**Hand-over after the visit to a hospital histology laboratory**

They fix and wax tissue by hand overnight and are losing staff. They want an automatic, enclosed, floor-standing tissue processor: load in the evening, collect waxed tissue in the morning. Four other laboratories asked for the same. Plan on 600 a year.

**The work**
- 200 cassettes a run, each 40 x 28 x 6 mm.
- Liquids: two fixatives, six alcohols, three clearing solvents, three molten waxes and three cleaning liquids. Also two spare places for swapping reagents, and a way to draw off waste wax.
- Reagent is dear: at most 6 litres a fill, with little carried from one liquid into the next.
- Tissue kept moving, at 0.3 bar or more below atmosphere. Wax is worked at 60 °C.
- Staff want to see the tissue during a run.

**The room**
- It rolls through an 800 mm doorway; at most 750 mm deep and 1,350 mm high, so that short staff can load it. 125 kg empty.
- No duct to the outside: fumes must be dealt with in the machine.
- One 230 V socket, lead for an IEC C14 inlet, 5 A at most. A 20-minute power cut must not spoil a run.
- They have their own VGA monitor, and buy 38-430 caps.

**Safety and handling**
- IEC 61010-1. Alcohol must never boil.
- If a reagent container splits, nothing may reach the floor.
- Reagents are changed from the front, and nobody lifts more than 7 kg.

**Money**
Factory cost of €9,000 at most; rivals sell on price.

**Our means**
We have sheet metal, welding, coating, machining and assembly in house. Regular suppliers cover forgings, plastics, castings, extrusions, rubber, glass, springs, gears, stampings and electronics.

---

## What the visit asks for

The liquids need 20 connections: 7 containers handled from the front, 9 that can stay put, 3 waxes and a waste outlet. The load cases are:

- **Vacuum.** I size for 0.35 bar. Lifting formalin 1.0 m takes 0.10 bar of it.
- **Mass.** 112 kg empty. Reagents and wax add 370 + 350 + 140 = 860 N, so about 200 kg full.
- **Heat.** Wax at 60 °C, in a chamber that also holds alcohol.

## Sixteen containers in a doorway's width

| Layout | Width | Verdict |
|---|---|---|
| All containers in one row | 7 x 92 + 9 x 71 = 1,283 mm | too wide |
| Chamber beside the front row | 642 + 256 = 898 mm | too wide |
| Two rows, wax above, chamber on top | 710 mm cabinet | chosen |

Seven bottles stand in front and nine tall tanks behind, in one spill well. The tanks are refilled through the exchange bottles, so nobody lifts them. The wax baths stand on a shelf at 490 mm. The chamber floor is at 901 mm, so wax drains downhill all the way. Electrics and the main filters take the right half above the deck, behind a partition.

## Choosing one liquid out of twenty

| Valve | Liquid left in the shared passage | Verdict |
|---|---|---|
| 20 solenoid valves on a manifold | the whole manifold | 20 heated or flushed valves; too dear |
| Rotary valve below the chamber | 3.8 ml per 100 mm of 7 mm hose | needs its own drive and a heated line |
| The chamber floor as the valve | π x (3.1² x 11 + 5.5² x 3) = 0.6 ml | chosen |

Twenty ports lie every 18° on a 74 mm radius. A stainless disc turns over them, carrying one PTFE shoe, which an O-ring presses down. The shoe's land is 7.1 mm wide and a port's mouth 6.6 mm, so no port opens past it in passing. Half a pitch on, 5.2 mm of land separates the shoe's bore from the nearest port: the chamber is shut.

The disc seals on a PTFE rim ring, pressed up by an O-ring with an estimated 1.2 kN. At a friction of 0.1 that costs 1,200 x 0.1 x 0.09 = 11 Nm. With the other seals I allow 15 Nm, still to be tested. Under vacuum the air below lifts the disc with another 0.035 x π x 90² = 890 N, so its nut holds 2.1 kN.

## One motor for stirring and selecting

A second motor would need its own gears and driver. The cost limit decides against it. One 24 Nm gear motor rocks the baskets through a free arc of 65° each way. Beyond that, two teeth on its coupling meet two on the valve's hollow shaft and drag the disc round. Each tooth carries 15,000 / (2 x 14.45) = 519 N, or 20 MPa in shear.

If the baskets jam, the agitator's two M3 screws take the torque. At 15 Nm each would see 2,080 N, over 400 MPa. The controller must therefore limit the motor's current to 4 Nm while it rocks: 110 MPa. Its firmware isn't part of this design. A jam while it drags the disc could still shear them, so flats on the shaft's head must take the torque; the model has none yet.

Six half-round baskets stand in three layers. Each takes 34 cassettes on their short edge: 34 x 28 x 6 = 5,700 mm² of a 12,000 mm² floor. The rest is for liquid.

## A vessel that is mostly connections

In welded stainless steel, 20 hose nipples, six rear openings and four mounts make 30 joints a vessel. I mould it in glass-filled PPS, which withstands these solvents, and machine only the valve face, bores and threads. Level sensors sit just above each basket layer. The third, at 187 mm, means a 5.0 litre fill.

## Seeing in, under vacuum

The lid holds a borosilicate disc 8 mm thick. Supported at 104 mm radius, it sees 1.2 x 0.035 x (104/8)² = 7.1 MPa; I allow 10. At 6 mm it would be 12.6. The load passes through the seal into the vessel, so vacuum tightens the lid and spares hinge and latch.

## Heat beside alcohol

A jacket would heat dry wall when only one layer is filled. A 240 W foil under the valve disc is covered at every fill level. Its current passes slip rings at 24 V. At 0.35 bar below atmosphere ethanol boils near 68 °C, so a separate trip on the vessel wall opens at 65 °C.

That leaves 3 K, and the foil itself can reach 90 °C. So one track of the slip ring is live over 45° only, and feeds the foil at the three wax ports and the two shut places between them. Its brush is 4 mm wide at 42 mm radius, or 2.7° to each side. At an outer wax port it reaches 18 + 2.7 = 20.7° of the arc's 22.5°; at the next shut place it stays 27 - 2.7 = 24.3° away. The controller must cut the foil's current before the disc turns, so the brush doesn't have to break it.

## Mains, power cuts and fumes

Mains stay in the dry bay; everything wet runs on 24 V or less. The consumers add up to about 820 W, on an 850 W supply. Two 12 V, 12 Ah batteries store 288 Wh, and on them the firmware must run the heaters one at a time. A fan draws cabinet air through two filters, and a blower draws from behind the lid through a third.

## Materials and processes

| Pieces | Material | Process, and what it asks |
|---|---|---|
| Carcass, doors, rear cover | steel DC01, 1.5 mm | laser, fold, powder coat; one bend radius, corner reliefs |
| Plinth, well, wax baths | stainless 304 | laser, fold; no coating to be attacked |
| Vessel | PPS-GF40 | injection moulding; 4 mm wall, 2.4 mm ribs, 1° draft, 0.5° on ribs and nipples |
| Lid frame | aluminium A356 | investment casting; even 3.5 mm wall |
| Disc, shafts, port stub | stainless 316 | turning, laser welding; the disc's sealing face and centre bore cut in one chucking |
| Baskets | stainless 316 | laser, form, weld, electropolish |
| Rim ring, port seal | PTFE | turning |
| Bottles, tanks | HDPE | blow moulding; round corners, 38-430 neck |
| Top cover | polyurethane | reaction moulding; slots take up scatter in width |
| Waste wax tray | PP | thermoforming; 4° draft |

**Bought:** gear motor, bearings, slip rings, heaters, sensors, pump, valves, fans, filters, power supply, batteries, computer with VGA socket, castors, latches and handles.

## Building order

1. Weld plinth and carcass; fit castors and feet, then screw the carcass to the plinth.
2. Fit baths, well, tanks and bottles.
3. Build the valve on the bench and lower it into the vessel; add plate, thrust bearing, nut and motor from below. Glue foil and slip ring on in a jig, with the middle of the live arc 90° anticlockwise from the disc's port, seen from above: the arc has only 1.8° to spare at each end, or 1.3 mm at the brush, and the disc's stopping error comes out of that too.
4. Pin on the lid and lower the chamber into the cabinet.
5. Fit air parts, electrics, hoses and wiring, then doors, top and rear cover. Step the valve disc round its 40 places: the foil may draw current only at the three wax ports and the two shut places between them. Leak test.

## Check against the brief

| Target | Verdict |
|---|---|
| 200 cassettes | met: 6 x 34 = 204, with half the floor free |
| 20 connections | met: 7 + 9 + 3 + 1 = 20 ports |
| Fill up to 6 l, little carry-over | fill met: 5.0 l; carry-over to be tested: 0.6 ml in the shared passage, about 4 ml in the groove round the disc and about 1.5 ml in the recess under the agitator |
| Tissue moving, at 0.3 bar vacuum | rocked 65° each way; sized for 0.35 bar, tightness to be tested |
| Wax at 60 °C | to be tested; only 5 K below the trip, whose tolerance must be set first |
| View of the tissue | missed in part: the 184 mm window shows only the top layer, through 20 mm holes in the basket lid, too small for a cassette. The 37 holes open 44% of the lid, where 3 mm slots would open 22%; the laboratory must say whether seeing the top layer is enough |
| 800 mm doorway | met: 713 mm over the side plugs |
| Depth 750, height 1,350 mm | met with the lid shut: 676 mm over rear handles and door knob; 1,199 mm. The open lid stands at about 1,460 mm; ask the buyer whether the limit covers it |
| 125 kg empty | met: 112 kg |
| Fumes without a duct | to be tested: formaldehyde and solvent in the outlet air, with fresh and used filters |
| 5 A | about 4.0 A at 90% efficiency; to be tested with the charger running |
| 20-minute power cut | about 33 min at 240 + 78 = 318 W and 60% usable charge; to be tested |
| C14, VGA, 38-430 | met: C14 inlet, computer's VGA socket, 38-430 necks |
| IEC 61010-1 | to be tested; the risk of brushes igniting vapour must be worked out first |
| Alcohol never boils | to be tested, once the trip sits in the liquid: it leaves at most 3 K margin under vacuum, and the foil itself can reach 90 °C, so the slip ring feeds it only at the wax ports and the shut places between them. Cleaning liquids go unheated too, and whether they still dissolve the wax is to be tested. Deeper vacuum lowers the boiling point, so a relief valve must be added to hold 0.35 bar |
| Split container | met for volume only: a brimming bottle holds 5.1 l and a tank 5.4 l. With a 25 mm rim the well would have about 5.0 l free; at 0.21 l per mm its 30 mm rim makes that about 6.0 l. A jet from a high split can run down a door, a side or the rear cover, outside the well: deflectors must lead it back |
| Front access, 7 kg | met: full bottle about 5.6 kg with formalin, full waste tray 5.5 kg |
| €9,000 | not costed: prices at 600 a year, tooling and our hours must be added up; served by the single motor, moulded vessel and folded cabinet |

Weak spots to settle before release:

- The trip feels the liquid through 4 mm of plastic, so it reads low and acts late. In alcohol that matters only if brush dust bridges the bare part of the track or the disc strays to a wax port. Even so, it must move into a metal pocket that the liquid wets.
- Only seal friction holds the disc still while the baskets rock. If worn seals hold less than the motor's 4 Nm, the disc needs a detent.
- The foil's brush runs mostly on bare board and crosses the edges of the live arc; its wear is to be tested.
- A thick-walled bottle yields about 4.9 l, so a cleaning run in an empty chamber ends a few millimetres below the third sensor; the bottle must grow about 5 mm taller.
- HDPE swells somewhat in xylene; long storage is to be tested, with fluorinated HDPE as the remedy.

design.py (build123d, millimetres) builds the pieces and their assembly, and ends with product, the parts list, where each made piece names the folder of its shop programs. Its other words: bodies: what moves as one, the first standing still; joins: how the copies of a body hold; joints: a tree, each at 0 in the pose drawn; stops: copies that meet at the end of a range; springs: their two ends; order: each copy with the way it comes from, and how far; show: about six seconds of the product at work; bends: pressed aside as the other moves; carries: the load of its use; yearly: how many are made in a year; spec: the ratings, loads, sizes and flows of such a product; harnesses: wires and cables with their ends, holds and runs, cut to length. Part 1 of 4:

FILE: design.py
"""Enclosed tissue processor: a sealed chamber whose floor is a twenty-way valve, over a cabinet of reagents and wax."""
from math import asin, atan, cos, degrees, hypot, radians, sin, tan

from build123d import *


LEFT, RIGHT, FORE, AFT, DOWN, UP = (-1, 0, 0), (1, 0, 0), (0, -1, 0), (0, 1, 0), (0, 0, -1), (0, 0, 1)
CUT, KEEP = Mode.SUBTRACT, Mode.INTERSECT
ON_END = (Align.CENTER, Align.CENTER, Align.MIN)

# ---- Cabinet. Its sheet pieces share one datum: the front left corner, on the floor.
W, D, T = 710, 550, 1.5
EDGE_BREAK = 0.3  # brushed off the cut edges of plinth, rail, leaves and rear cover, which are drawn square
PLINTH_Z, PLINTH_T, SKIRT_Z = 65, 2, 8
TOP_Z, FRONT, BACK = 1090, 21, D - T
RAIL_Z, DECK_Z = 724, 760
LEAF_D, GAP, WASHER_T, SPACER_T = 17, 3, 1, 2
SPLIT = (W - GAP) / 2
LOW_LEAF, HIGH_LEAF = (PLINTH_Z + WASHER_T, RAIL_Z - GAP), (DECK_Z + WASHER_T, TOP_Z - GAP)
PIVOTS, ROD_D, ROD_HOLE, ROD_Z = [(8, 10), (W - 8, 10)], 5, 5.4, (PLINTH_Z - 8, TOP_Z + 8)
TURN_AT, PULL_AT, LOCK_AT = (390, 0, 920), (392, 0, 398), (443, 0, 398)
LATCH_D, LATCH_RIM, PULL_D, CAM_T, CAM_REACH, CAM_SQUARE = 19, 2, 50, 3, 30, 8
CAM_GAP, WAVE_D = 3, (13, 18)  # between housing and cam a wave washer draws the door knob on to the housing's rim
FEET, FOOT_D, FOOT_H, FOOT_STEM, SOCKET_D, SOCKET_H, SOCKET_DEPTH = [(22, 22), (W - 22, 22)], 30, 26, 22, 18, 28, 17
PLUG_AT, PLUG_D = (480, 48), 13
HANDLES = [(x, D, 1043) for x in (16, W - 16)]
HANDLE_PLATE = (24, 80, 3)
CASTOR_Z, CASTOR_RAILS, WHEEL_D, TRAIL = 50, (100, 470), 38, 12
CASTORS = [(x, y) for y in CASTOR_RAILS for x in (70, W - 70)]
CASTOR_HOLES = [(x, y) for x in (-19, 19) for y in (-19, 19)]
PILOT, CLEAR = 3.3, 4.6  # holes for the 4.2 tapping screws
CLINCH = {4: (5.4, 7.9), 5: (6.4, 8.7)}  # shank and body of the clinch nuts, by their thread
BASE_SCREWS = [(x, y, PLINTH_Z + T) for x in (12, W - 12) for y in (48, 285, 522)]
TOP_SCREWS = [(x, y, TOP_Z - T) for x in (19, W - 19) for y in (50, 420)]
REAR_SCREWS = [(x, D, z) for x in (17, W - 17) for z in (100, 400, 700, 960)]
TONGUE = 22  # the left leaves' tongues lie behind the right leaves
PANEL_SCREWS = [(SPLIT + 13, FRONT - T, z) for z in (776, 1072)]

# ---- Stores
WELL_X, WELL_Y, WELL_H = (21, W - 21), (26, 540), 30  # six litres free, for a split tank
STORE_Z, JAR_WALL = PLINTH_Z + T, 2
BOTTLE, TANK = (90, 250, 275), (69, 205, 440)  # 5.1 and 5.4 litres
SHOULDER, BOTTLE_R, BOTTLE_GRIP = (92, 122), 16, 24  # a bottle's sloping front, its edge radius, and the handle that spans the slope
BOTTLE_PANEL = (196, 140, 2.5)  # sunk in each side, so that a full bottle bulges within its width
WALL_SCATTER = 0.6  # a blown wall is up to so much thicker
GRATE_Y, GRATE_Z = (30, 280), PLINTH_Z + WELL_H + 0.5
BOTTLES = [(W / 2 + 92 * k, sum(GRATE_Y) / 2, GRATE_Z) for k in range(-3, 4)]  # two fixatives, two exchange bottles, three flushes
TANKS = [(W / 2 + 71 * k, 432, STORE_Z) for k in range(-4, 5)]  # six alcohols, three clearants
NECK_D, NECK_H, NECK_PITCH, CAP_H, CAP_WALL = 37.5, 26, 4.23, 20, 3  # 38-430 neck and cap: a round thread, 1.2 deep
TUBE_D, TUBE_WALL, TUBE_PROUD, TUBE_LIFT = 8, 1, 18, 6
CLIP_W, CLIP_SEAT = 6, TUBE_PROUD - CAP_WALL  # a hose clip's width, and how far the hose is pushed on
SHELF_Z, SHELF_Y, SHELF_LIP = 490, (25, 288), 32
BATH_W, BATH_Y, BATH_Z, BATH_FOOT = 215, (47, 268), (510, 645), 18
BATHS = [W / 2 + 220 * k for k in (-1, 0, 1)]
BATH_SCREWS = [(x, y, SHELF_Z - T) for x in BATHS for y in (BATH_Y[0] - 11, BATH_Y[1] + 11)]
WAX_TUBE_L, WAX_TUBES = 150, [(x + dx, BATH_Y[1] - T - TUBE_D / 2, BATH_Z[0] + TUBE_LIFT) for x, dx in zip(BATHS, (94, -70, -90))]
HEATER_LEAD, BATH_PROBE = (40, BATH_Y[1] + 6, BATH_Z[0] - 7), (20, BATH_Y[1], BATH_Z[0] + 15)
TRAY, TRAY_T, TRAY_LIP, TRAY_AT = (430, 228, 72), 1.5, 8, (468, 141, BATH_Z[1] + 2 * T + 0.1)  # 5.8 litres
RUNNER_X, RUNNER_Y, RUNNER_Z, RUNNER_LIP = [TRAY_AT[0] + side * (TRAY[0] / 2 + 2 * T) for side in (-1, 1)], (41, 241), (BATH_Z[1] + T, RAIL_Z - T), 14
SPOUT_AT, EXHAUST_AT, SPOUT_L = (272, 168, RAIL_Z + 2), (170, 415, RAIL_Z + 2), 54
CATCHES = [(W / 2 + x, SHELF_Y[0], 474) for x in (-95, 95)]
CATCH_REACH, CATCH_MAGNET = SHELF_Y[0] - T, (8, 5)  # the neodymium disc in each catch's face lies on the shut leaf
CATCH_SCREWS = [(x + dx, y - 2, z) for x, y, z in CATCHES for dx in (-21, 21)]

# ---- Top cover
COVER_WALL, COVER_STEP, MOUND_Z, MOUND_W, MOUND_HALF = 5, 365, 1184, 25, 156
COVER_FLOAT = 3  # the right hinge rod locates the cover; slots at the left rod and screws take up the scatter of its width
ARCH = [(0, 1109), (275, 1162), (D, 1183)]
DESK = [(0, 1107), (294, 1111), (385, 1193), (543, 1195), (546, 1199), (D, 1199)]
KEYPAD, KEYPAD_T, KEYPAD_X, KEYPAD_UP = (293, 83), 1, 545, 64
KEYPAD_PLANE = Plane((KEYPAD_X, *DESK[1]), RIGHT, (0, DESK[1][1] - DESK[2][1], DESK[2][0] - DESK[1][0]))
KEYPAD_AT = KEYPAD_PLANE.location * Pos(0, KEYPAD_UP, -KEYPAD_T)
KEYS = [*[(60 * k, 22, 29, 16) for k in range(-2, 3)], *[(-126 + 17.5 * k, y, 16, 16) for k in range(5) for y in (-5, -22)],
        *[(x, y, 27, 16) for x in (-32, 57) for y in (-5, -22)], *[(12 + x, -13.5 + y, 15, 15) for x, y in ((-17, 0), (17, 0), (0, 8.5), (0, -8.5))],
        *[(84 + 21.5 * k, -5, 16, 16) for k in range(3)]]
TAIL_X = -90
HOOD, HOOD_WALL, HOOD_GAP, HOOD_AT = (322, 52, 12), 2.5, 1.5, (183, 514, MOUND_Z)
DOWNDRAFT, DOWNDRAFT_RIM = (290, 30, 110), 4
DUCT_Y, DUCT_Z, DUCT_GASKET = (454, 540), (1054, 1080), (DOWNDRAFT[0] + 12, DOWNDRAFT[1] + 12, 8, 6)  # the gasket's length, width, rim and thickness; the filter squeezes its rim by a quarter
BLOWER_AT, BLOWER_H, BLOWER_LUGS, OUTLET_X = (250, sum(DUCT_Y) / 2, DUCT_Z[0] - T), 33, [(-52, -24), (52, -24)], 18

# ---- Chamber. Heights count from the vessel's floor; the lid's sizes from the sloping top panel.
CHAMBER = Pos(182, 221, 901)
BORE, DEPTH, WALL, DRAFT, SLOPE, FLOOR_STOCK = 192, 235, 4, 1, 10, 0.3
ROOT_R = WALL / 2  # of the vessel's inside corners
PANEL = Plane((0, 0, DEPTH), RIGHT, (0, -sin(radians(SLOPE)), cos(radians(SLOPE))))
LID = CHAMBER * PANEL.location
RIM, RIM_T, RIM_H, FLANGE = (131, -150.5, 148), 4, 14, 12  # half width, front, rear
OPENING = (133, -155, 149)
ARC_CENTRE = 57
PORT_R, PORT_D, PORT_MOUTH, PORT_COUNT, BOSS_Z, VALVE_FACE_D = 74, 6, 6.6, 20, -14, BORE - 3
NIPPLE_D, NIPPLE_L, RIB_T = 8.6, 20, 2.4  # the moulded hose nipples and the floor's ribs
PORTS = [(PORT_R * cos(radians(360 * k / PORT_COUNT)), PORT_R * sin(radians(360 * k / PORT_COUNT))) for k in range(PORT_COUNT)]
WALL_Y, PROBE_Z, LEVELS, AIR_Z = 124, 42, (79, 133, 187, 210), 232
WALL_PORTS, SENSOR_THREAD = [*[(z, 12) for z in LEVELS], (PROBE_Z, 10)], 24  # height, thread of 1 mm pitch
TRIP_D, TRIP_H, TRIP_ANGLE = 16, 12, 70  # the heater trip sits on the wall below the lowest fill, and keeps alcohol from the boil
TRIP = CHAMBER * Rot(0, 0, TRIP_ANGLE) * Pos(BORE / 2 + WALL, 0, -WALL) * Rot(0, DRAFT, 0) * Pos(0, 0, PROBE_Z + WALL) * Rot(0, 90, 0)
MOUNTS, MOUNT_Z = [(x, y) for x in (-118, 118) for y in (-70, 55)], 185
PILLARS, PILLAR_L = [(x, y) for x in (-37, 37) for y in (-37, 37)], 60
POST_AT, POST_D = (0, 54), 7
LID_SIZE, LID_Z, LID_WALL, WINDOW_D = (128, -148, 136), (3, 18), 3.5, 184
GLASS_D, GLASS_T, GLASS_Z, GASKET_T = 240, 8, 5.7, 1
HINGE_V, HINGE_W, PIN_D, PIN_L, KNUCKLE_T, KNUCKLE_PITCH = 144, 11, 4, 32, 2.8, 7
HINGE_LUG_T, PIN_HOLE = 2.7, 4.1  # the lugs leave the cast knuckles 0.75 a flank
KNUCKLES = [side * (125.5 - KNUCKLE_PITCH * k) for side in (-1, 1) for k in range(4)]
PIN_START = KNUCKLES[4] + KNUCKLE_T / 2 - PIN_L
HINGE = PANEL.from_local_coords((0, HINGE_V, HINGE_W))
LID_SCREWS = [(side * u, v) for side in (-1, 1) for u, v in ((49, -126), (110, -79), (110, 82), (68, 118))]
RETAINER_T, RETAINER_HOLE, DIMPLE_D, DIMPLE_H = 1, 232, 11, 2.5
LID_BOSS_Z = LID_Z[0] + RETAINER_T + DIMPLE_H
KNOB_V, KNOB_Z, LATCH_TRAVEL, TENON = -141, 22, 5, (8, 9)
BOLT_W, BOLT_V, BOLT_Z, CHANNEL_END = 18, (-154, -133), (4.2, 9.2), -127.5
RAMP_H, RAMP_ANGLE = 4.5, 30  # of the bolt's nose and of the rim over its catch, from the way that the lid shuts
SPRING_U, SPRING_D, SPRING_WIRE, SPRING_SEAT = 6.2, 3.2, 0.4, 8
SPRING_L = CHANNEL_END - BOLT_V[1] + SPRING_SEAT
SEAL_SECTION = [(102.5, 6.2), (103, 0.3), (105.5, 0.3), (106, 3.2), (113.4, -1.2), (114, -0.2), (108.5, 4), (122.5, 4), (122.5, 13), (120.2, 13), (120.2, 6.2)]  # a lip, and a bead that bears the vacuum
MAGNET_AT, MAGNET_D = (80, -108), 10  # it works the lid switch, on which the processor stops the motor and starts the fan
SWITCH_AT = (*tuple(PANEL.from_local_coords(MAGNET_AT))[:2], MOUNT_Z)

# ---- Valve and agitator
RING_R, RING_Z, RING_H = (85.5, 95.4), 0.3, 12  # the rim ring floats on its floor O-ring, which presses it to the disc with 1.2 kN, and has room to grow in hot wax
RING_CHAMFER = 1.5  # clears the round corner of the vessel's floor
CORD, GLAND, GLAND_W, SIDE_GLAND_Z, FACE_GLAND_R = 3.5, 2.95, 4.8, 7, 89.8
SIDE_GLAND_R, O_RINGS = 93.1, (186, 176)
DISC_R, DISC_EDGE, DISC_TOP, RECESS_R, RECESS_Z = 94.5, 19, 22, 27.5, 19.5
SPIGOT_D, JOURNAL_D, THREAD_D, THREAD_Z, HOLLOW_END, HOLLOW_BORE = 32, 38, 35, (-42, -19), -42, 21
BEARING, BEARING_Z = (12, 24, 6), (4, -42)
SHAFT_HEAD, SHAFT_END, FLAT, FLAT_L = 16, -57.5, 5, 8.5
AGITATOR_D, AGITATOR_Z, AGITATOR_T = 54, 20, 3
AGITATOR_SCREWS, PRONGS = [(-3.6, 0), (3.6, 0)], [(x, y) for x in (-6, 6) for y in (-20, 20)]
PRONG_D, PRONG_H, PRONG_PEG = 7, 14, 5
TOOTH_R, TOOTH_ARC, TOOTH_H, TOOTH_GAP = (12.4, 16.5), 25, 5.5, 0.5  # two teeth on the hollow shaft and two on the coupling carry the valve's 15 Nm
FREE_ARC = 90 - TOOTH_ARC
STUB_D, STUB_PEG, DRAIN_W, DRAIN_Z = 18, 13, 16, 14  # a channel leads from the disc's low rim to its port
SHOE_D, SHOE_T, SHOE_BORE, PORT_RING = 21, 2.5, 6.2, (9, 3)  # the port seal's land is wider than a port's mouth; an O-ring presses it to the floor
BRUSH_D, BRUSH_T, V_RING_D = 120, 3, 100
INDEX_W, INDEX_R, INDEX_L = 5, 16.5, 11  # the keyway that times the encoder disc to the port
PLATE_T, THRUST_T, NUT_T, ENCODER_T, ENCODER_D = 6, 4, 8, 1, 84
PLATE_Z = BOSS_Z - PLATE_T
NUT_Z = PLATE_Z - THRUST_T - NUT_T
MOTOR_PLATE_T = 3
MOTOR_Z = PLATE_Z - PILLAR_L - MOTOR_PLATE_T
MOTOR_SCREWS, SENSOR_SCREWS = [(x, y) for x in (-16, 16) for y in (-16, 16)], [(-51, y) for y in (-11, 11)]
COUPLING_FACE, COUPLING_END, GRUB_Z = HOLLOW_END - TOOTH_H - TOOTH_GAP, -79, -53
KEY_W, KEYWAY_R = 4, 7.8  # DIN 6885 key of the motor's 12 mm shaft

# ---- Baskets for cassettes of 40 x 28 x 6 on edge
BASKET_R, BASKET_RIM, BASKET_H, BASKET_T, PRONG_PLAY = 90, 91.5, 53, 1, 0.1
BASKET_GAP = PRONGS[2][0] - PRONG_D / 2 - BASKET_T - PRONG_PLAY
TAB_W, TAB_H, TAB_FLANK, TAB_ANGLE = 8, 4, 70, 45
BASKET_Z, GRIP_H = AGITATOR_Z + AGITATOR_T, 16
BAND_ARC, BAND_SLOTS, BAND_SLOT = 175, 26, (4, 36)
FLOOR_SLOT = 3
LID_HOLE, LID_HOLES = 20, [(74, 20, 0, 360), (51, 13, 0, 360), (28, 4, 90, 240)]  # to see the tissue through, and too small for a cassette; each ring's radius, count, start and arc

# ---- Air and electrics
HOUSING_X, HOUSING_Y, HOUSING_Z, FILTER = (420, 680), (32, 242), 910.5, (255, 205, 70)
FILTER_GASKET = (250, 200, 12, 12)  # soft open-cell foam, squeezed by a quarter (3 kPa) between the upper filter and the housing's roof
FILTER_AT = (sum(HOUSING_X) / 2, HOUSING_Y[1] - T - 2 - FILTER[1] / 2, DECK_Z)
BULKHEAD_Y = HOUSING_Y[1] + 2
FAN_AT = (sum(HOUSING_X) / 2, sum(HOUSING_Y) / 2, HOUSING_Z)
FAN_HOLES = [(x, y) for x in (-52.5, 52.5) for y in (-52.5, 52.5)]
PUMP_AT, BLOCK_AT, TRAP_AT, SUPPLY_AT = (100, 490, DECK_Z), (260, 505, DECK_Z), (290, 425, DECK_Z), (568, 487, DECK_Z)
PUMP_LUGS, BLOCK_LUGS, TRAP_LUGS, SUPPLY_LUGS = [(-58, -30), (58, 30)], [(-68, 0), (68, 0)], [(-36, 0), (36, 0)], [(-106, -42), (106, 42)]
BATTERY, STRAP_Y = (98, 151, 95), 335
BATTERIES = [(x, STRAP_Y, DECK_Z + T) for x in (505, 604)]
STRAP_X = (BATTERIES[0][0] - BATTERY[0] / 2 - 4, BATTERIES[1][0] + BATTERY[0] / 2 + 4)
STRAP_SCREWS = [(STRAP_X[0] - 14, STRAP_Y, DECK_Z + T), (STRAP_X[1] + 14, STRAP_Y, DECK_Z + T)]
LUG_T = 2
DECK_SCREWS = [(at[0] + x, at[1] + y, DECK_Z + LUG_T) for at, lugs in ((PUMP_AT, PUMP_LUGS), (BLOCK_AT, BLOCK_LUGS), (TRAP_AT, TRAP_LUGS), (SUPPLY_AT, SUPPLY_LUGS)) for x, y in lugs]
BOARD, BOARD_T, STANDOFF_L = (220, 100), 1.6, 8
BOARD_AT = Plane((SPLIT + STANDOFF_L, 270, 930), AFT, RIGHT).location
KEY_LINES = [*(f"ROW{k}" for k in range(4)), *(f"COL{k}" for k in range(7))]
SOCKETS = {  # J1 to J12 of the board: series, place of pin 1, and the nets from there on
    "supply": ("Mega-Fit", 191, 17.5, "VIN VIN VIN GND GND GND"), "chamber": ("Mega-Fit", 157, 17.5, "MA V_HEAT MB HEAT"), "pump": ("VH", 134, 17.5, "V_PUMP PUMP V_LINES LINES"),
    "valves": ("XH", 106, 17.5, "V_AIR V1 V2 V3 +5V PRESS GND V_FANS DRAFT"), "fan": ("XH", 94, 17.5, "V_FANS FAN"), "encoder": ("XH", 144, 90, "+5V ENC GND LID GND +5V HALL_A HALL_B GND"),
    "probes": ("XH", 104, 90, "+5V L4 GND +5V L3 GND +5V L2 GND +5V L1 GND TEMP GND"), "keypad": ("IDC", 174, 88, " ".join([*KEY_LINES, "GND"])), "computer": ("XH", 176, 60, "V_LOGIC GND TXD RXD"),
    **{f"bath{k}": ("Mini-Fit", 26 * k - 12, 17.5, f"WAX{k} V_BATH{k} GND BATH{k}") for k in (1, 2, 3)}}
BOARD_HOLES = [(x, y) for x in (5, 95, BOARD[0] - 5) for y in (5, BOARD[1] - 5)]
INLET_AT, INLET_CUT = (395, BACK - 4, 830), (28, 48)  # IEC 60320 C14
BREAKER_AT, BREAKER_CUT = (INLET_AT[0], INLET_AT[1], 905), (13.6, 27.2)
COMPUTER, COMPUTER_AT, COMPUTER_CUT = (40, 75, 104), (405, INLET_AT[1], 1027), (18, 60)  # its VGA socket takes the separate monitor, which stands behind the keypad
COMPUTER_SCREWS = [(0, 0, z) for z in (-44, 44)]
REAR_PORTS = [(INLET_AT, INLET_CUT), (BREAKER_AT, BREAKER_CUT), (COMPUTER_AT, COMPUTER_CUT)]
RELEASE_AT, RING_T = (371.5, FRONT, 1040), 0.8  # a ring terminal lies under each earth nut, on bare metal
EARTHS = {  # earth studs: the piece that each is pressed into, its place, and the way that it points; the leaves carry nothing electric and have none
    "supply": ("Deck-1", (400, 440, DECK_Z), UP), "bonds": ("Deck-1", (435, 440, DECK_Z), UP), "strap": ("Deck-1", (400, 530, DECK_Z), UP), "cover": ("Rear cover-1", (448, BACK, 840), FORE)}
GROMMET_D = 32
WALL_GROMMETS = [(SPLIT, 400, 880), (SPLIT, 170, 1030), (SPLIT, 395, 1058)]
DECK_GROMMET, FAN_GROMMET = (402, 310, DECK_Z - T), (410, BULKHEAD_Y, 935)
TIE_H = 4.5
TIES = {  # cable tie mounts: the piece that each sticks on, its place, its face, and the way of the wires
    "heaters": ("Partition-1", (SPLIT + T, DECK_GROMMET[1], 835), RIGHT, UP), "supply": ("Partition-1", (SPLIT + T, 475, 860), RIGHT, UP), "fan": ("Partition-1", (SPLIT + T, 300, 910), RIGHT, AFT),
    "drives": ("Partition-1", (SPLIT, 400, 820), LEFT, UP), "air": ("Deck-1", (200, 440, DECK_Z), UP, RIGHT), "probes": ("Partition-1", (SPLIT, 340, 1058), LEFT, AFT),
    "lid wire": ("Partition-1", (SPLIT, 215, 1045), LEFT, AFT), "lines": ("Partition-1", (SPLIT, 280, 850), LEFT, AFT), "blower": ("Partition-1", (SPLIT, 480, 980), LEFT, UP),
    "housing": ("Filter housing-1", (445, 165, HOUSING_Z), UP, AFT), "release": ("Partition-1", (SPLIT, 330, 1000), LEFT, AFT), "encoder": ("Motor plate-1", (CHAMBER * Pos(-33, 14, MOTOR_Z + MOTOR_PLATE_T)).position, UP, AFT)}
BRIDGES = {name: (f"Bath end-{1 + 2 * sum(x > middle + BATH_W / 2 for middle in BATHS)}", (x, BATH_Y[1], z), AFT, along) for name, x, z, along in (  # on the hot baths they are welded
    ("baths", DECK_GROMMET[0], 615, UP), ("left bath", 228, 535, RIGHT), ("right bath", 560, 540, RIGHT), *[(f"bottle {k}", at[0], 595, UP) for k, at in enumerate(BOTTLES, 1)])}


# ---- Features that many pieces share
def facing(point, axis):
    return Plane(point, z_dir=axis).location


def block(a, b, mode=Mode.ADD):
    """A box between two corners."""
    with Locations((Vector(a) + Vector(b)) / 2):
        Box(*(abs(q - p) for p, q in zip(a, b)), mode=mode)


def pegs(points, d, length, axis=UP, mode=Mode.ADD, draft=0):
    """Cylinders that start at the points and run along the axis; with draft they widen that way."""
    with Locations(*[facing(p, axis) for p in points]):
        if draft:
            Cone(d / 2, d / 2 + length * tan(radians(draft)), length, align=ON_END, mode=mode)
        else:
            Cylinder(d / 2, length, align=ON_END, mode=mode)


def holes(points, d, axis=UP, reach=4):
    """Holes through whatever lies within reach of the points."""
    pegs([Vector(p) - Vector(axis) * reach for p in points], d, 2 * reach, axis, CUT)


def turned(profile):
    """The solid that a closed outline of (radius, height) sweeps about Z; a third number is the radius of the arc that leads there."""
    with BuildPart() as p:
        with BuildSketch(Plane.XZ):
            with BuildLine():
                for a, b in zip(profile, profile[1:] + profile[:1]):
                    RadiusArc(a[:2], b[:2], -b[2]) if len(b) > 2 else Line(a[:2], b)
            make_face()
        revolve(axis=Axis.Z)
    return p.part


def make_ring(bore, outside, height):
    return turned([(bore / 2, 0), (outside / 2, 0), (outside / 2, height), (bore / 2, height)])


def drilled_hole(d, depth):
    return turned([(0, 0), (d / 2, 0), (d / 2, depth), (0, depth + 0.3 * d)])


def pan(a, b, up, flanges, t=T):
    """A sheet between the outside corners a and b, with flanges {side: outside height} folded toward up at a radius of t; each laps those listed after it."""
    up, zone = Vector(up), 2 * t

    def inset(sides, by):
        return (Vector(a) - sum((Vector(s) * by for s in sides if sum(s) < 0), Vector()), Vector(b) - sum((Vector(s) * by for s in sides if sum(s) > 0), Vector()))

    def edge(corners, side):
        (p, q), out = corners, Vector(side)
        return [v + out * (max(p.dot(out), q.dot(out)) - v.dot(out)) for v in (p, q)]

    with BuildPart() as sheet:
        flat = inset(flanges, zone)
        block(flat[0], flat[1] + up * t)
        for k, (side, high) in enumerate(flanges.items()):
            p, q = edge(flat, side)
            with BuildSketch(Plane((p + q) / 2 + up * zone, side, Vector(side).cross(up))):
                Circle(zone)
                Circle(t, mode=CUT)
                Rectangle(zone, zone, align=(Align.MIN, Align.MAX), mode=KEEP)
            extrude(amount=(q - p).length / 2, both=True)
            p, q = edge(inset(list(flanges)[:k], t + 0.2), side)
            block(p + up * zone, q + up * high - Vector(side) * t)
    return sheet.part


def lid_outline(size, grow=0):
    """The outline of lid, rim and opening: straight sides and back, and a round front."""
    half, front, rear = size
    with BuildSketch() as s:
        with Locations((0, ARC_CENTRE)):
            Circle(ARC_CENTRE - front + grow)
        with Locations((0, rear + grow)):
            Rectangle(2 * (half + grow), 400, align=(Align.CENTER, Align.MAX), mode=KEEP)
    return s.sketch


def tapered(outline, z0, z1, draft=DRAFT):
    """An outline at z0 drawn to z1, narrowing by the draft."""
    with BuildPart() as p:
        with BuildSketch(Plane.XY.offset(z0)):
            add(outline)
        extrude(amount=z1 - z0, taper=draft)
    return p.part


def oblong(w, h, r=0, at=(0, 0)):
    with BuildSketch() as s, Locations(at):
        RectangleRounded(w, h, r) if r else Rectangle(w, h)
    return s.sketch


def layer(w0, w1, solid=None):
    """What lies of a solid, or of all round it, between two heights over the vessel's top panel."""
    with BuildPart() as p:
        with Locations(PANEL.offset(w0).location):
            Box(800, 800, w1 - w0, align=ON_END)
        if solid:
            add(solid, mode=KEEP)
    return p.part


# ---- Plinth and carcass
def make_plinth():
    with BuildPart() as p:
        skirt = PLINTH_Z - SKIRT_Z
        add(pan((0, 0, PLINTH_Z), (W, D, PLINTH_Z), DOWN, {FORE: skirt, AFT: 15, LEFT: skirt, RIGHT: skirt}, PLINTH_T))
        for x in (0, W):
            block((x - 40, -1, 0), (x + 40, 42, 50), CUT)
        with BuildSketch(Plane.YZ):  # room to tilt the cabinet on its rear wheels
            Polygon((392, 0), (D, 0), (D, 50), (D - 6, 50), (522, 35), (418, 27), align=None)
        extrude(amount=W, mode=CUT)
        holes([(x, *PLUG_AT) for x in (0, W)], PLUG_D, RIGHT)
        holes(BASE_SCREWS, CLINCH[5][0])
        holes([(*at, PLINTH_Z) for at in PIVOTS], ROD_D)  # M5
    return p.part


def make_castor_rail():
    with BuildPart() as p:
        add(pan((14, -42, CASTOR_Z), (W - 14, 42, CASTOR_Z), UP, dict.fromkeys((FORE, AFT), PLINTH_Z - PLINTH_T - CASTOR_Z), PLINTH_T))
        holes([(x + u, v, CASTOR_Z) for x, _ in CASTORS[:2] for u, v in CASTOR_HOLES], CLINCH[5][0])
    return p.part


FOOT_OUTSIDE = [(FOOT_D / 2 - 1, 0), (FOOT_D / 2, 1), (FOOT_D / 2, FOOT_H - 2), (FOOT_D / 2 - 2, FOOT_H), (5, FOOT_H), (5, FOOT_H + FOOT_STEM - 1), (4, FOOT_H + FOOT_STEM)]
SOCKET_Z = PLINTH_Z - PLINTH_T - SOCKET_H


def make_foot():
    return turned([(0, 0), *FOOT_OUTSIDE, (0, FOOT_H + FOOT_STEM)])


def make_foot_socket():
    with BuildPart() as p:
        Cylinder(SOCKET_D / 2, SOCKET_H, align=ON_END)
        pegs([(0, 0, 0)], 8.5, SOCKET_H, mode=CUT)
        pegs([(0, 0, 0)], 10, SOCKET_DEPTH, mode=CUT)  # M10
    return p.part


def make_side(x):
    with BuildPart() as p:
        add(pan((x, FRONT, PLINTH_Z), (x, BACK, TOP_Z), LEFT if x else RIGHT, {FORE: 20, AFT: 30, DOWN: 20, UP: 28}))
        holes(BASE_SCREWS, 5.5)
        with BuildSketch(Plane.XY.offset(TOP_Z)), Locations(*[at[:2] for at in TOP_SCREWS]):
            Circle(CLEAR / 2) if x else SlotOverall(CLEAR + COVER_FLOAT, CLEAR)
        extrude(amount=-T, mode=CUT)
        holes(REAR_SCREWS, PILOT, AFT)
        holes(HANDLES, 9, AFT)
    return p.part


def make_handle_plate():  # spreads a handle's load along the side's flange
    with BuildPart() as p:
        add(tapered(oblong(*HANDLE_PLATE[:2], 3), 0, HANDLE_PLATE[2], 0))
        holes([(0, 0)], 9)
    return p.part


def make_cross_rail():
    with BuildPart() as p:
        add(pan((0, 0, RAIL_Z), (W, 0, DECK_Z), AFT, dict.fromkeys((LEFT, RIGHT, DOWN, UP), FRONT)))
        holes([(*at, z) for at in PIVOTS for z in (RAIL_Z, DECK_Z)], ROD_HOLE)
    return p.part


def make_deck():
    with BuildPart() as p:
        add(pan((T, FRONT + 4, DECK_Z), (W - T, BACK - 4, DECK_Z), DOWN, dict.fromkeys((LEFT, RIGHT, FORE, AFT), 30)))
        with BuildSketch(Plane.XY.offset(DECK_Z)):
            add(oblong(250, 290, 40, (CHAMBER.position.X, 250)))  # the hoses' way down
            add(oblong(64, 24, 10, (SPOUT_AT[0] + 20, SPOUT_AT[1])), mode=CUT)  # a tongue stays for the waste spout
            add(oblong(FILTER[0] - 30, FILTER[1] - 30, 10, FILTER_AT[:2]))  # fumes rise into the filters
        extrude(amount=-T, mode=CUT)
        holes(DECK_SCREWS + STRAP_SCREWS, PILOT)
        holes([(x, y, DECK_Z) for x, y, _ in (SPOUT_AT, EXHAUST_AT)], TUBE_D + 0.05)
        holes([at for on, at, _ in EARTHS.values() if on == "Deck-1"], 4)
        holes([DECK_GROMMET], GROMMET_D)
    return p.part


def make_partition():  # parts the wet bay from the dry one
    with BuildPart() as p:
        add(pan((SPLIT, FRONT, DECK_Z), (SPLIT, INLET_AT[1], TOP_Z), RIGHT, {FORE: 27, AFT: 75, DOWN: 20, UP: 20}))
        holes(PANEL_SCREWS, PILOT, AFT)
        holes([(BOARD_AT * Pos(*at, -STANDOFF_L)).position for at in BOARD_HOLES], 4.2, RIGHT)
        holes(WALL_GROMMETS, GROMMET_D, RIGHT)
        holes([RELEASE_AT], 10.2, AFT)
        holes([Vector(COMPUTER_AT) + at for at in COMPUTER_SCREWS], 3.6, AFT)
        for at, (w, h) in REAR_PORTS:
            with Locations(at):
                Box(w, 8, h, mode=CUT)
    return p.part


def vents(x, z):
    """Slots that pass the filtered air, and no finger."""
    with BuildSketch() as s, Locations((x, z)), GridLocations(70, 14, 3, 12):
        SlotOverall(60, 5)
    return s.sketch


def make_bulkhead():  # keeps the hand that changes a filter from the mains behind it
    with BuildPart() as p:
        add(pan((SPLIT + T, BULKHEAD_Y, DECK_Z + 4), (W - T, BULKHEAD_Y, TOP_Z - 4), AFT, dict.fromkeys((LEFT, RIGHT), 16)))
        with BuildSketch(Plane.XZ.offset(-BULKHEAD_Y)):
            add(vents(570, 998))
        extrude(amount=-T, mode=CUT)
        holes([FAN_GROMMET], GROMMET_D, AFT)
    return p.part


def make_chamber_plate():
    with BuildPart() as p:
        x, y, z = (CHAMBER * Pos(0, 0, MOUNT_Z)).position
        add(pan((T, 60, z), (SPLIT, 305, z), DOWN, {LEFT: 30, RIGHT: 30, FORE: 30}))
        holes([(x, y, z)], BORE + 26)
        holes([(x + u, y + v, z) for u, v in MOUNTS], 7)
        holes([(CHAMBER * Pos(SWITCH_AT)).position], 8.4)
    return p.part


def make_wax_shelf():
    with BuildPart() as p:
        add(pan((T, SHELF_Y[0], SHELF_Z), (W - T, SHELF_Y[1], SHELF_Z), DOWN, {LEFT: 30, RIGHT: 30, FORE: SHELF_LIP, AFT: 22}))
        holes(BATH_SCREWS, CLEAR, reach=2)
        holes(CATCH_SCREWS, CLINCH[4][0], AFT)
    return p.part


def make_lock_keeper():  # hangs from the wax shelf's lip, between two bottle necks
    x, y = LOCK_AT[0] - CAM_REACH + 7, SHELF_Y[0] + T
    return pan((x - 22, y, LOCK_AT[2] - 12), (x, y, SHELF_Z - 4), AFT, {LEFT: 28})


def make_filter_housing():
    with BuildPart() as p:
        high = HOUSING_Z - DECK_Z
        add(pan(*zip(HOUSING_X, HOUSING_Y, (HOUSING_Z, HOUSING_Z)), DOWN, {LEFT: high, RIGHT: high, FORE: high - 2 * FILTER[2] - 1, AFT: high}))
        holes([FAN_AT], 114)
        holes([Vector(FAN_AT) + at for at in FAN_HOLES], PILOT)
    return p.part


def make_fume_duct():  # the downdraft filter plugs into it, and its own blower draws from it
    with BuildPart() as p:
        add(pan((T, DUCT_Y[0], DUCT_Z[1]), (SPLIT, DUCT_Y[1], DUCT_Z[1]), DOWN, dict.fromkeys((LEFT, RIGHT, FORE, AFT), DUCT_Z[1] - DUCT_Z[0])))
        add(tapered(oblong(DOWNDRAFT[0] + 3, DOWNDRAFT[1] + 3, 2, HOOD_AT[:2]), DUCT_Z[1] - T, DUCT_Z[1], 0), mode=CUT)
    return p.part


def make_duct_floor():
    with BuildPart() as p:
        block((T, DUCT_Y[0], BLOWER_AT[2]), (SPLIT, DUCT_Y[1], DUCT_Z[0]))
        holes([BLOWER_AT], 62)
        holes([Vector(BLOWER_AT) + at for at in BLOWER_LUGS], PILOT)
    return p.part


def make_gasket(w, d, rim, t):
    with BuildPart() as p:
        Box(w, d, t, align=ON_END)
        Box(w - 2 * rim, d - 2 * rim, t, align=ON_END, mode=CUT)
    return p.part


def make_rear_cover():
    with BuildPart() as p:
        with BuildSketch(Plane.XZ.offset(-D)):
            add(oblong(W - 6, TOP_Z - PLINTH_Z - 2, 3, (W / 2, (TOP_Z + PLINTH_Z) / 2)))
            add([oblong(w + 16, h + 16, 3, at[::2]) for at, (w, h) in REAR_PORTS], mode=CUT)
            add(vents(570, 930), mode=CUT)
            with Locations((BLOWER_AT[0] + OUTLET_X, BLOWER_AT[2] - BLOWER_H / 2)), GridLocations(0, 8, 1, 4):
                SlotOverall(60, 5, mode=CUT)
        extrude(amount=T)
        holes(REAR_SCREWS, CLEAR, AFT)
        holes([EARTHS["cover"][1]], 4, AFT)
        holes(HANDLES, 9, AFT)
    return p.part


def leaf(x, z, tongues=()):
    with BuildPart() as p:
        add(pan((x[0], 0, z[0]), (x[1], 0, z[1]), AFT, dict.fromkeys((LEFT, RIGHT, DOWN, UP), LEAF_D)))
        for low, high in tongues:
            add(pan((x[1] - T, LEAF_D / 2, low), (x[1] - T, FRONT, high), RIGHT, {AFT: TONGUE}))
        holes([(*at, level) for at in PIVOTS for level in z], ROD_HOLE)
    return p.part


def make_service_panel():
    with BuildPart() as p:
        add(leaf((0, SPLIT), HIGH_LEAF, [(z - 11, z + 11) for _, _, z in PANEL_SCREWS]))
        holes(PANEL_SCREWS, 5, AFT)
    return p.part


def make_filter_door():
    with BuildPart() as p:
        add(leaf((W - SPLIT, W), HIGH_LEAF))
        holes([TURN_AT], LATCH_D + 0.3, AFT)
    return p.part


def make_left_door():
    return leaf((0, SPLIT), LOW_LEAF, [(LOCK_AT[2] - 150, LOCK_AT[2] + 150)])


def make_right_door():
    with BuildPart() as p:
        add(leaf((W - SPLIT, W), LOW_LEAF))
        holes([PULL_AT], PULL_D, AFT)
        holes([LOCK_AT], LATCH_D + 0.3, AFT)
    return p.part


def make_hinge_rod():  # M5 at its foot
    with BuildPart() as p:
        Cylinder(ROD_D / 2, ROD_Z[1] - ROD_Z[0], align=ON_END)
    return p.part


STRIP = (8, 266, 6)


def make_foam_strip():
    with BuildPart() as p:
        Box(*STRIP, align=ON_END)
    return p.part


def make_cam():
    with BuildPart() as p:
        with BuildSketch():
            add(oblong(CAM_REACH + 9, 18, 6, ((CAM_REACH - 9) / 2, 0)))
            Rectangle(CAM_SQUARE + 0.2, CAM_SQUARE + 0.2, mode=CUT)
        extrude(amount=CAM_T)
    return p.part


# ---- Top cover
def cover_part(section, x, y, arched, draft=1.5):
    """A side section of the top cover, drawn across the plan x by y, with draft on its walls."""
    with BuildPart() as p:
        with BuildSketch(Plane.YZ):
            with BuildLine():
                ThreePointArc(*section) if arched else Polyline(*section)
                Polyline(section[-1], (section[-1][0], TOP_Z), (0, TOP_Z), section[0])
            make_face()
        extrude(amount=W)
        add(tapered(oblong(x[1] - x[0], y[1] - y[0], 0, (sum(x) / 2, sum(y) / 2)), TOP_Z, 1210, draft), mode=KEEP)
    return p.part


def mound(front, rear):
    """A plateau whose top is z = 0, with round corners and soft flanks of 45 degrees."""
    with BuildPart() as p:
        for drop in (0, 80):
            with BuildSketch(Plane.XY.offset(-drop)):
                add(oblong(2 * (MOUND_HALF + drop), rear - front + 2 * drop, 34 + drop, (0, (front + rear) / 2)))
        loft(ruled=True)
        fillet(p.edges().group_by(Axis.Z)[-1], 14)
    return p.part


def make_top_cover():
    c, cx = COVER_WALL, CHAMBER.position.X
    with BuildPart() as surround:  # the two ridges beside the lid, and the plateau behind it
        add(LID * Pos(0, 0, MOUND_W) * mound(-104, 420))
        add(Pos(cx, 0, MOUND_Z) * mound(0, D + 40), mode=KEEP)
        add(cover_part([(y, z + 20) for y, z in ARCH], (1, COVER_STEP), (1, D - 3), True), mode=KEEP)
    with BuildPart() as p:
        add(cover_part(ARCH, (0, COVER_STEP + 2), (0, D), True))
        add(cover_part(DESK, (COVER_STEP - 2, W), (0, D), False))
        add(surround.part)
        add(cover_part([(y, z - c) for y, z in ARCH], (c, COVER_STEP - 4), (c, D - c), True), mode=CUT)
        add(cover_part([(y + 2 * (0 < k < 3), z - c) for k, (y, z) in enumerate([*DESK[:3], (D, DESK[3][1])])], (COVER_STEP + 4, W - c), (c, D - c), False), mode=CUT)
        for x, y, _ in TOP_SCREWS:
            section, span = (ARCH, (c - 1, x + 7)) if x < COVER_STEP else (DESK, (x - 7, W - c + 1))
            add(cover_part([(v, z - 2) for v, z in section], span, (y - 7, y + 7), section is ARCH, -0.5))
        pegs([(*at, TOP_Z) for at in PIVOTS], 13, 14, draft=-1)
        pegs([(x, y, TOP_Z) for x, y, _ in TOP_SCREWS], PILOT, 13, mode=CUT)
        with BuildSketch(Plane.XY.offset(TOP_Z)):
            with Locations(PIVOTS[0]):
                SlotOverall(ROD_HOLE + COVER_FLOAT, ROD_HOLE)
            with Locations(PIVOTS[1]):
                Circle(ROD_HOLE / 2)
        extrude(amount=10, mode=CUT)
        add(CHAMBER * tapered(lid_outline(OPENING), 200, 300, -DRAFT), mode=CUT)
        add(CHAMBER * layer(-40, RIM_H + 1, tapered(lid_outline(RIM, RIM_T + 2.5), 200, 300)), mode=CUT)
        add(tapered(oblong(DOWNDRAFT[0] + 1, DOWNDRAFT[1] + 1, 2, HOOD_AT[:2]), MOUND_Z - 15, MOUND_Z + 1, -DRAFT), mode=CUT)
        add(KEYPAD_AT * tapered(oblong(KEYPAD[0] + 1.5, KEYPAD[1] + 1.5, 4), 0, 3, -45), mode=CUT)
        x, y, z = (KEYPAD_AT * Pos(TAIL_X, 0, 0)).position
        add(tapered(oblong(36, 30, 2, (x, y + 5)), z - 25, z + 25, -DRAFT), mode=CUT)
    return p.part


def make_filter_cover():
    w, d, h = HOOD
    with BuildPart() as p:
        add(tapered(oblong(w, d, 3), HOOD_GAP, HOOD_GAP + h, 2))
        fillet(p.edges().group_by(Axis.Z)[-1], 1.5)
        roof = HOOD_GAP + h - HOOD_WALL
        add(tapered(oblong(w - 2 * HOOD_WALL, d - 2 * HOOD_WALL, 1.5), HOOD_GAP, roof, 2), mode=CUT)
        fillet(p.edges(Select.LAST).group_by(Axis.Z)[-1], 1)  # a larger radius would sink the edge outside
        for x in (-120, 0, 120):  # ribs hold it off the filter, so that air enters all round
            add(tapered(oblong(1.5, d - 4, 0, (x, 0)), roof, DOWNDRAFT_RIM))
    return p.part


# ---- Vessel and lid
def bore_cone(wall, floor):
    with BuildPart() as p:
        add(turned([(0, floor), (BORE / 2 + wall, floor), (BORE / 2 + wall + 300 * tan(radians(DRAFT)), 300), (0, 300)]))
        fillet(p.edges().filter_by(GeomType.CIRCLE).sort_by(Axis.Z)[0], ROOT_R + wall)
    return p.part


def catch_pocket():
    """The blind pocket in the front rim into which the latch bolt shoots; drips stay on the panel."""
    with BuildPart() as p:
        for v, wide, floor in ((BOLT_V[0] - 0.3, BOLT_W + 4, BOLT_Z[0]), (BOLT_V[0] + 6, BOLT_W + 4.5, BOLT_Z[0] - 1.4)):
            with BuildSketch(Plane.XZ.offset(-v)), Locations((0, floor)):
                Rectangle(wide, BOLT_Z[1] + 0.1 - floor, align=(Align.CENTER, Align.MIN))
        loft()
    return PANEL.location * p.part


def catch_lead():
    """The chamfer on the rim down which the bolt's ramp slides."""
    with BuildPart() as p:
        with BuildSketch(Plane.YZ), Locations((BOLT_V[0] + 0.6, RIM_H + 1)):
            Polygon((0, 0), (4, -4 / tan(radians(RAMP_ANGLE))), (6, 0), align=None)
        extrude(amount=BOLT_W / 2 + 2, both=True)
    return PANEL.location * p.part

def vessel_moulding():
    """The vessel before its valve face, bore and threads are cut."""
    with BuildPart() as p:
        r = BORE / 2 + WALL
        add(bore_cone(WALL, -WALL))
        for places, d in ((PORTS, 12), (PILLARS, 11), ([(0, 0)], JOURNAL_D + 7)):
            pegs([(*at, BOSS_Z) for at in places], d, -BOSS_Z - 1, draft=DRAFT)
            fillet(p.edges(Select.NEW), ROOT_R)
        for z, d in [*[(z, d + 5.5) for z, d in WALL_PORTS], (AIR_Z, NIPPLE_D)]:
            pegs([(0, WALL_Y, z)], d, WALL_Y - BORE / 2, FORE, draft=0.5)
            fillet(p.edges(Select.NEW), ROOT_R)
        pegs([(*at, MOUNT_Z) for at in MOUNTS], 12.6, 80, draft=0.5)
        add(layer(-300, -1), mode=KEEP)
        add(layer(-WALL, 0, tapered(lid_outline(RIM, FLANGE), 195, 280, -DRAFT)))
        fillet(p.edges(Select.NEW), ROOT_R)
        add(layer(-1, RIM_H, tapered(lid_outline(RIM, RIM_T + 0.8), 205, 290, 0.5) - tapered(lid_outline(RIM, -0.2), 205, 290, -0.5)))
        fillet(p.edges(Select.NEW), ROOT_R / 2)  # as at a rib's root, so that the panel doesn't sink under the rim
        add(layer(-1, RIM_H - 2, tapered(oblong(BOLT_W + 10, 4, 0, (0, RIM[1] - 3.4)), 205, 230, 0.5)))  # backs the catch
        for x, y in MOUNTS:
            web = oblong(hypot(x, y) - r, RIB_T, 0, ((hypot(x, y) + r) / 2, 0))
            add(layer(-300, -1, Rot(0, 0, degrees(atan(y / x)) + 180 * (x < 0)) * tapered(web, MOUNT_Z + 3, 265, -0.5)))
        for u in KNUCKLES:
            lug = oblong(HINGE_LUG_T, 15, 0, (u - KNUCKLE_PITCH / 2 * (1 if u > 0 else -1), HINGE.Y + 3))
            add(layer(-1, 30, tapered(lug, HINGE.Z - 14, HINGE.Z + 4.5, 0.5)))
        pegs([(*at, BOSS_Z - NIPPLE_L) for at in PORTS], NIPPLE_D, NIPPLE_L - BOSS_Z - 1, draft=0.5)
        with PolarLocations((JOURNAL_D + 4 + 2 * (r - 3.5)) / 4, PORT_COUNT, 180 / PORT_COUNT):  # ribs bear the shaft nut's pull
            add(tapered(oblong(r - 3.5 - (JOURNAL_D + 4) / 2, RIB_T), 1 - WALL, BOSS_Z, 0.5))
        for z, d in WALL_PORTS:
            pegs([(0, WALL_Y, z)], d - 1.5, WALL_Y - BORE / 2 - z * tan(radians(DRAFT)) - 3, FORE, CUT, -0.5)
        add([bore_cone(0, FLOOR_STOCK), catch_pocket(), catch_lead()], mode=CUT)
        pegs([(0, WALL_Y, AIR_Z)], PORT_D - 0.5, WALL_Y - r - 4, FORE, CUT, -0.5)
        for places, z, d in ((PORTS, BOSS_Z - NIPPLE_L, PORT_D - 0.5), (PILLARS, BOSS_Z, 3.8), ([(0, 0)], BOSS_Z, JOURNAL_D - 0.5)):
            pegs([(*at, z) for at in places], d, -z - WALL, mode=CUT, draft=-0.5)
        for x, y in MOUNTS:
            pegs([(x, y, MOUNT_Z)], 5.4, round(DEPTH + y * tan(radians(SLOPE)) - MOUNT_Z - WALL), mode=CUT, draft=-0.5)
    return p.part


def make_vessel():
    with BuildPart() as p:
        add(vessel_moulding())
        pegs([(0, 0, 0)], VALVE_FACE_D, 1, mode=CUT)
        with Locations(*PORTS):
            CounterSinkHole(PORT_D / 2, PORT_MOUTH / 2, 40, 90)
        holes(PILLARS, 5, reach=20)  # M5
        holes([POST_AT], POST_D + 0.2, reach=20)
        holes([(0, 0)], JOURNAL_D + 0.3, reach=20)
        for z, d in [*WALL_PORTS, (AIR_Z, PORT_D)]:
            pegs([(0, WALL_Y, z)], d, WALL_Y - BORE / 2 + 3, FORE, CUT)
        for way in (LEFT, RIGHT):
            pegs([HINGE + Vector(way) * PIN_START], PIN_HOLE, PIN_L + 13, way, CUT)
    return p.part


def make_lid_frame(drilled=True):
    low, top = LID_Z
    roof = top - LID_WALL
    with BuildPart() as p:
        add(tapered(lid_outline(LID_SIZE), low, top, 0))
        fillet(p.edges().group_by(Axis.Z)[-1], 1.5)
        add(tapered(lid_outline(LID_SIZE, -LID_WALL), low, roof, 0), mode=CUT)
        fillet(p.edges(Select.LAST).group_by(Axis.Z)[-1], 1)
        add(turned([(0, 0), (WINDOW_D / 2, 0), (WINDOW_D / 2, top - 1), (WINDOW_D / 2 + 1, top), (0, top)]), mode=CUT)
        pegs([(*at, LID_BOSS_Z) for at in LID_SCREWS], 9, roof - LID_BOSS_Z)
        block((-BOLT_W / 2 - 3.5, LID_SIZE[1] + 2, low + RETAINER_T + 0.1), (BOLT_W / 2 + 3.5, CHANNEL_END + 3, roof))
        block((-BOLT_W / 2 - 0.25, BOLT_V[0], 0), (BOLT_W / 2 + 0.25, CHANNEL_END, BOLT_Z[1] + 0.2), CUT)
        add(tapered(oblong(TENON[0] + 0.6, TENON[1] + LATCH_TRAVEL, 1, (0, KNOB_V + LATCH_TRAVEL / 2)), 0, top, 0), mode=CUT)
        with BuildSketch(*[Plane.YZ.offset(u - KNUCKLE_T / 2) for u in KNUCKLES]):
            with Locations((HINGE_V, HINGE_W)):
                Circle(5)
                Rectangle(HINGE_V - LID_SIZE[2] + 1, 10, align=(Align.MAX, Align.CENTER))
        extrude(amount=KNUCKLE_T)
        if drilled:
            holes([(0, HINGE_V, HINGE_W)], PIN_D, RIGHT, 130)
            pegs([(*at, LID_BOSS_Z) for at in LID_SCREWS], 4, 6.5, mode=CUT)  # M4
            pegs([(*at, LID_BOSS_Z) for at in LID_SCREWS], 3.3, 8, mode=CUT)
    return p.part


def make_window():
    with BuildPart() as p:
        Cylinder(GLASS_D / 2, GLASS_T, align=ON_END)
    return p.part


GASKET_D = (222, GLASS_D)


def make_window_gasket():
    return make_ring(*GASKET_D, GASKET_T)


def make_lid_seal():
    return turned(SEAL_SECTION)


def dimples(rise):
    """The cones that form the retainer's upper (rise = its thickness) or lower face (rise = 0)."""
    r = DIMPLE_D / 2
    return [Pos(*at, rise) * turned([(0, 0), (r + DIMPLE_H, 0), (r, DIMPLE_H), (0, DIMPLE_H)]) for at in LID_SCREWS]


def retainer_outline():
    with BuildSketch() as s:
        add(lid_outline(LID_SIZE, -LID_WALL - 0.4))
        Circle(RETAINER_HOLE / 2, mode=CUT)
    return s.sketch


def make_retainer():
    with BuildPart() as p:
        add(tapered(retainer_outline(), 0, RETAINER_T, 0))
        add(dimples(RETAINER_T))
        add(dimples(0), mode=CUT)
        holes(LID_SCREWS, 4.5, reach=5)
    return p.part


def make_latch_bolt():
    (nose, tail), (low, top) = BOLT_V, BOLT_Z
    with BuildPart() as p:
        with BuildSketch(Plane.YZ):
            Polygon((nose, top), (nose, low + RAMP_H), (nose + RAMP_H * tan(radians(RAMP_ANGLE)), low), (tail, low), (tail, top), align=None)
        extrude(amount=BOLT_W / 2, both=True)
        with Locations(facing((0, KNOB_V, low), DOWN)):
            CounterSinkHole(2.25, 4.5, counter_sink_angle=90)
        add([facing((u, tail, (low + top) / 2), FORE) * drilled_hole(SPRING_D + 0.2, SPRING_SEAT) for u in (-SPRING_U, SPRING_U)], mode=CUT)
    return p.part


SLIDER_Z = LID_Z[1] + 0.4


def make_latch_slider():
    with BuildPart() as p:
        add(tapered(oblong(22, 32, 9, (0, 5)), SLIDER_Z, KNOB_Z, 2))
        fillet(p.edges().group_by(Axis.Z)[-1], 1.5)
        add(tapered(oblong(*TENON, 1.5), SLIDER_Z, BOLT_Z[1], 0.5))
        pegs([(0, 0, KNOB_Z)], 4.3, KNOB_Z, DOWN, CUT, 0.5)
    return p.part


KNOB_H, KNOB_THREAD = 29, 14
KNOB_OUTSIDE = [(7.5, 0), (7.5, 19), (12, 19), (15, 22, 3), (12.7, 25.6, 4), (0, KNOB_H, 25.4)]


def make_latch_knob():
    return turned([(0, KNOB_THREAD + 2), (1.65, KNOB_THREAD + 2), (1.65, KNOB_THREAD), (2, KNOB_THREAD), (2, 0), *KNOB_OUTSIDE])  # M4


# ---- Valve and agitator
def make_rim_ring():
    (r0, r1), half = RING_R, GLAND_W / 2
    return turned([(r0, RING_Z), (FACE_GLAND_R - half, RING_Z), (FACE_GLAND_R - half, GLAND), (FACE_GLAND_R + half, GLAND), (FACE_GLAND_R + half, RING_Z), (r1 - RING_CHAMFER, RING_Z), (r1, RING_Z + RING_CHAMFER),
                   (r1, SIDE_GLAND_Z - half), (SIDE_GLAND_R, SIDE_GLAND_Z - half), (SIDE_GLAND_R, SIDE_GLAND_Z + half), (r1, SIDE_GLAND_Z + half), (r1, RING_H), (r0, RING_H)])


DISC_FACE = [(RECESS_R + 2, DISC_TOP), (DISC_R - 0.5, DISC_EDGE), (DISC_R, DISC_EDGE - 0.5)]
DISC_BORE = [(RECESS_R, DISC_TOP), (RECESS_R, RECESS_Z), (SPIGOT_D / 2, RECESS_Z), (SPIGOT_D / 2, RING_H)]


def make_valve_disc():
    with BuildPart() as p:
        add(turned([*DISC_FACE, (DISC_R, RING_H), *DISC_BORE[::-1]]))
        holes([(PORT_R, 0, RING_H)], STUB_PEG, reach=15)
        with BuildSketch(Plane.XY.offset(DRAIN_Z)):
            SlotCenterPoint((DISC_R, 0), (PORT_R, 0), DRAIN_W)
        extrude(amount=DISC_TOP, mode=CUT)
    return p.part


NECK_R, STUB_Z, STUB_STEP, BEAD_Z = PORT_RING[0] / 2, SHOE_T + 0.8 * PORT_RING[1], 9, (9.7, 11)
STUB_OUTSIDE = [(STUB_D / 2, STUB_Z), (STUB_D / 2, RING_H), (STUB_PEG / 2, RING_H), (STUB_PEG / 2, DRAIN_Z)]
STUB_INSIDE = [(NECK_R + 1, DRAIN_Z), (NECK_R + 1, STUB_STEP), (NECK_R + 0.05, STUB_STEP), (NECK_R + 0.05, STUB_Z + 0.8), (NECK_R + 0.45, STUB_Z)]
SHOE_OUTSIDE = [(SHOE_D / 2 - 0.3, 0), (SHOE_D / 2, 0.3), (SHOE_D / 2, SHOE_T), (NECK_R, SHOE_T), (NECK_R, BEAD_Z[0]), *[(NECK_R + 0.35, z) for z in BEAD_Z]]


def make_port_stub():
    return turned([*STUB_OUTSIDE, *STUB_INSIDE])


def make_port_seal():
    """A shoe that slides on the floor; the bead on its neck keeps it in the stub while the valve is lowered in."""
    return turned([(SHOE_BORE / 2, 0), *SHOE_OUTSIDE, (SHOE_BORE / 2, BEAD_Z[1])])


RELIEF_W = 4.15
HOLLOW_UPPER = [(SPIGOT_D / 2 - 0.5, RECESS_Z), (SPIGOT_D / 2, RECESS_Z - 1), (SPIGOT_D / 2, RING_H), (JOURNAL_D / 2, RING_H)]
HOLLOW_LOWER = [(TOOTH_R[1], HOLLOW_END), (THREAD_D / 2, HOLLOW_END + 1), (THREAD_D / 2, THREAD_Z[1] + RELIEF_W), (JOURNAL_D / 2, THREAD_Z[1] + RELIEF_W)]
HOLLOW_SEATS = [[(TOOTH_R[0], end), (BEARING[1] / 2 - 0.005, end + way), (BEARING[1] / 2 - 0.005, floor), (HOLLOW_BORE / 2, floor)]
                for end, way, floor in ((RECESS_Z, -1, BEARING_Z[0]), (HOLLOW_END, 1, BEARING_Z[1] + BEARING[2]))]
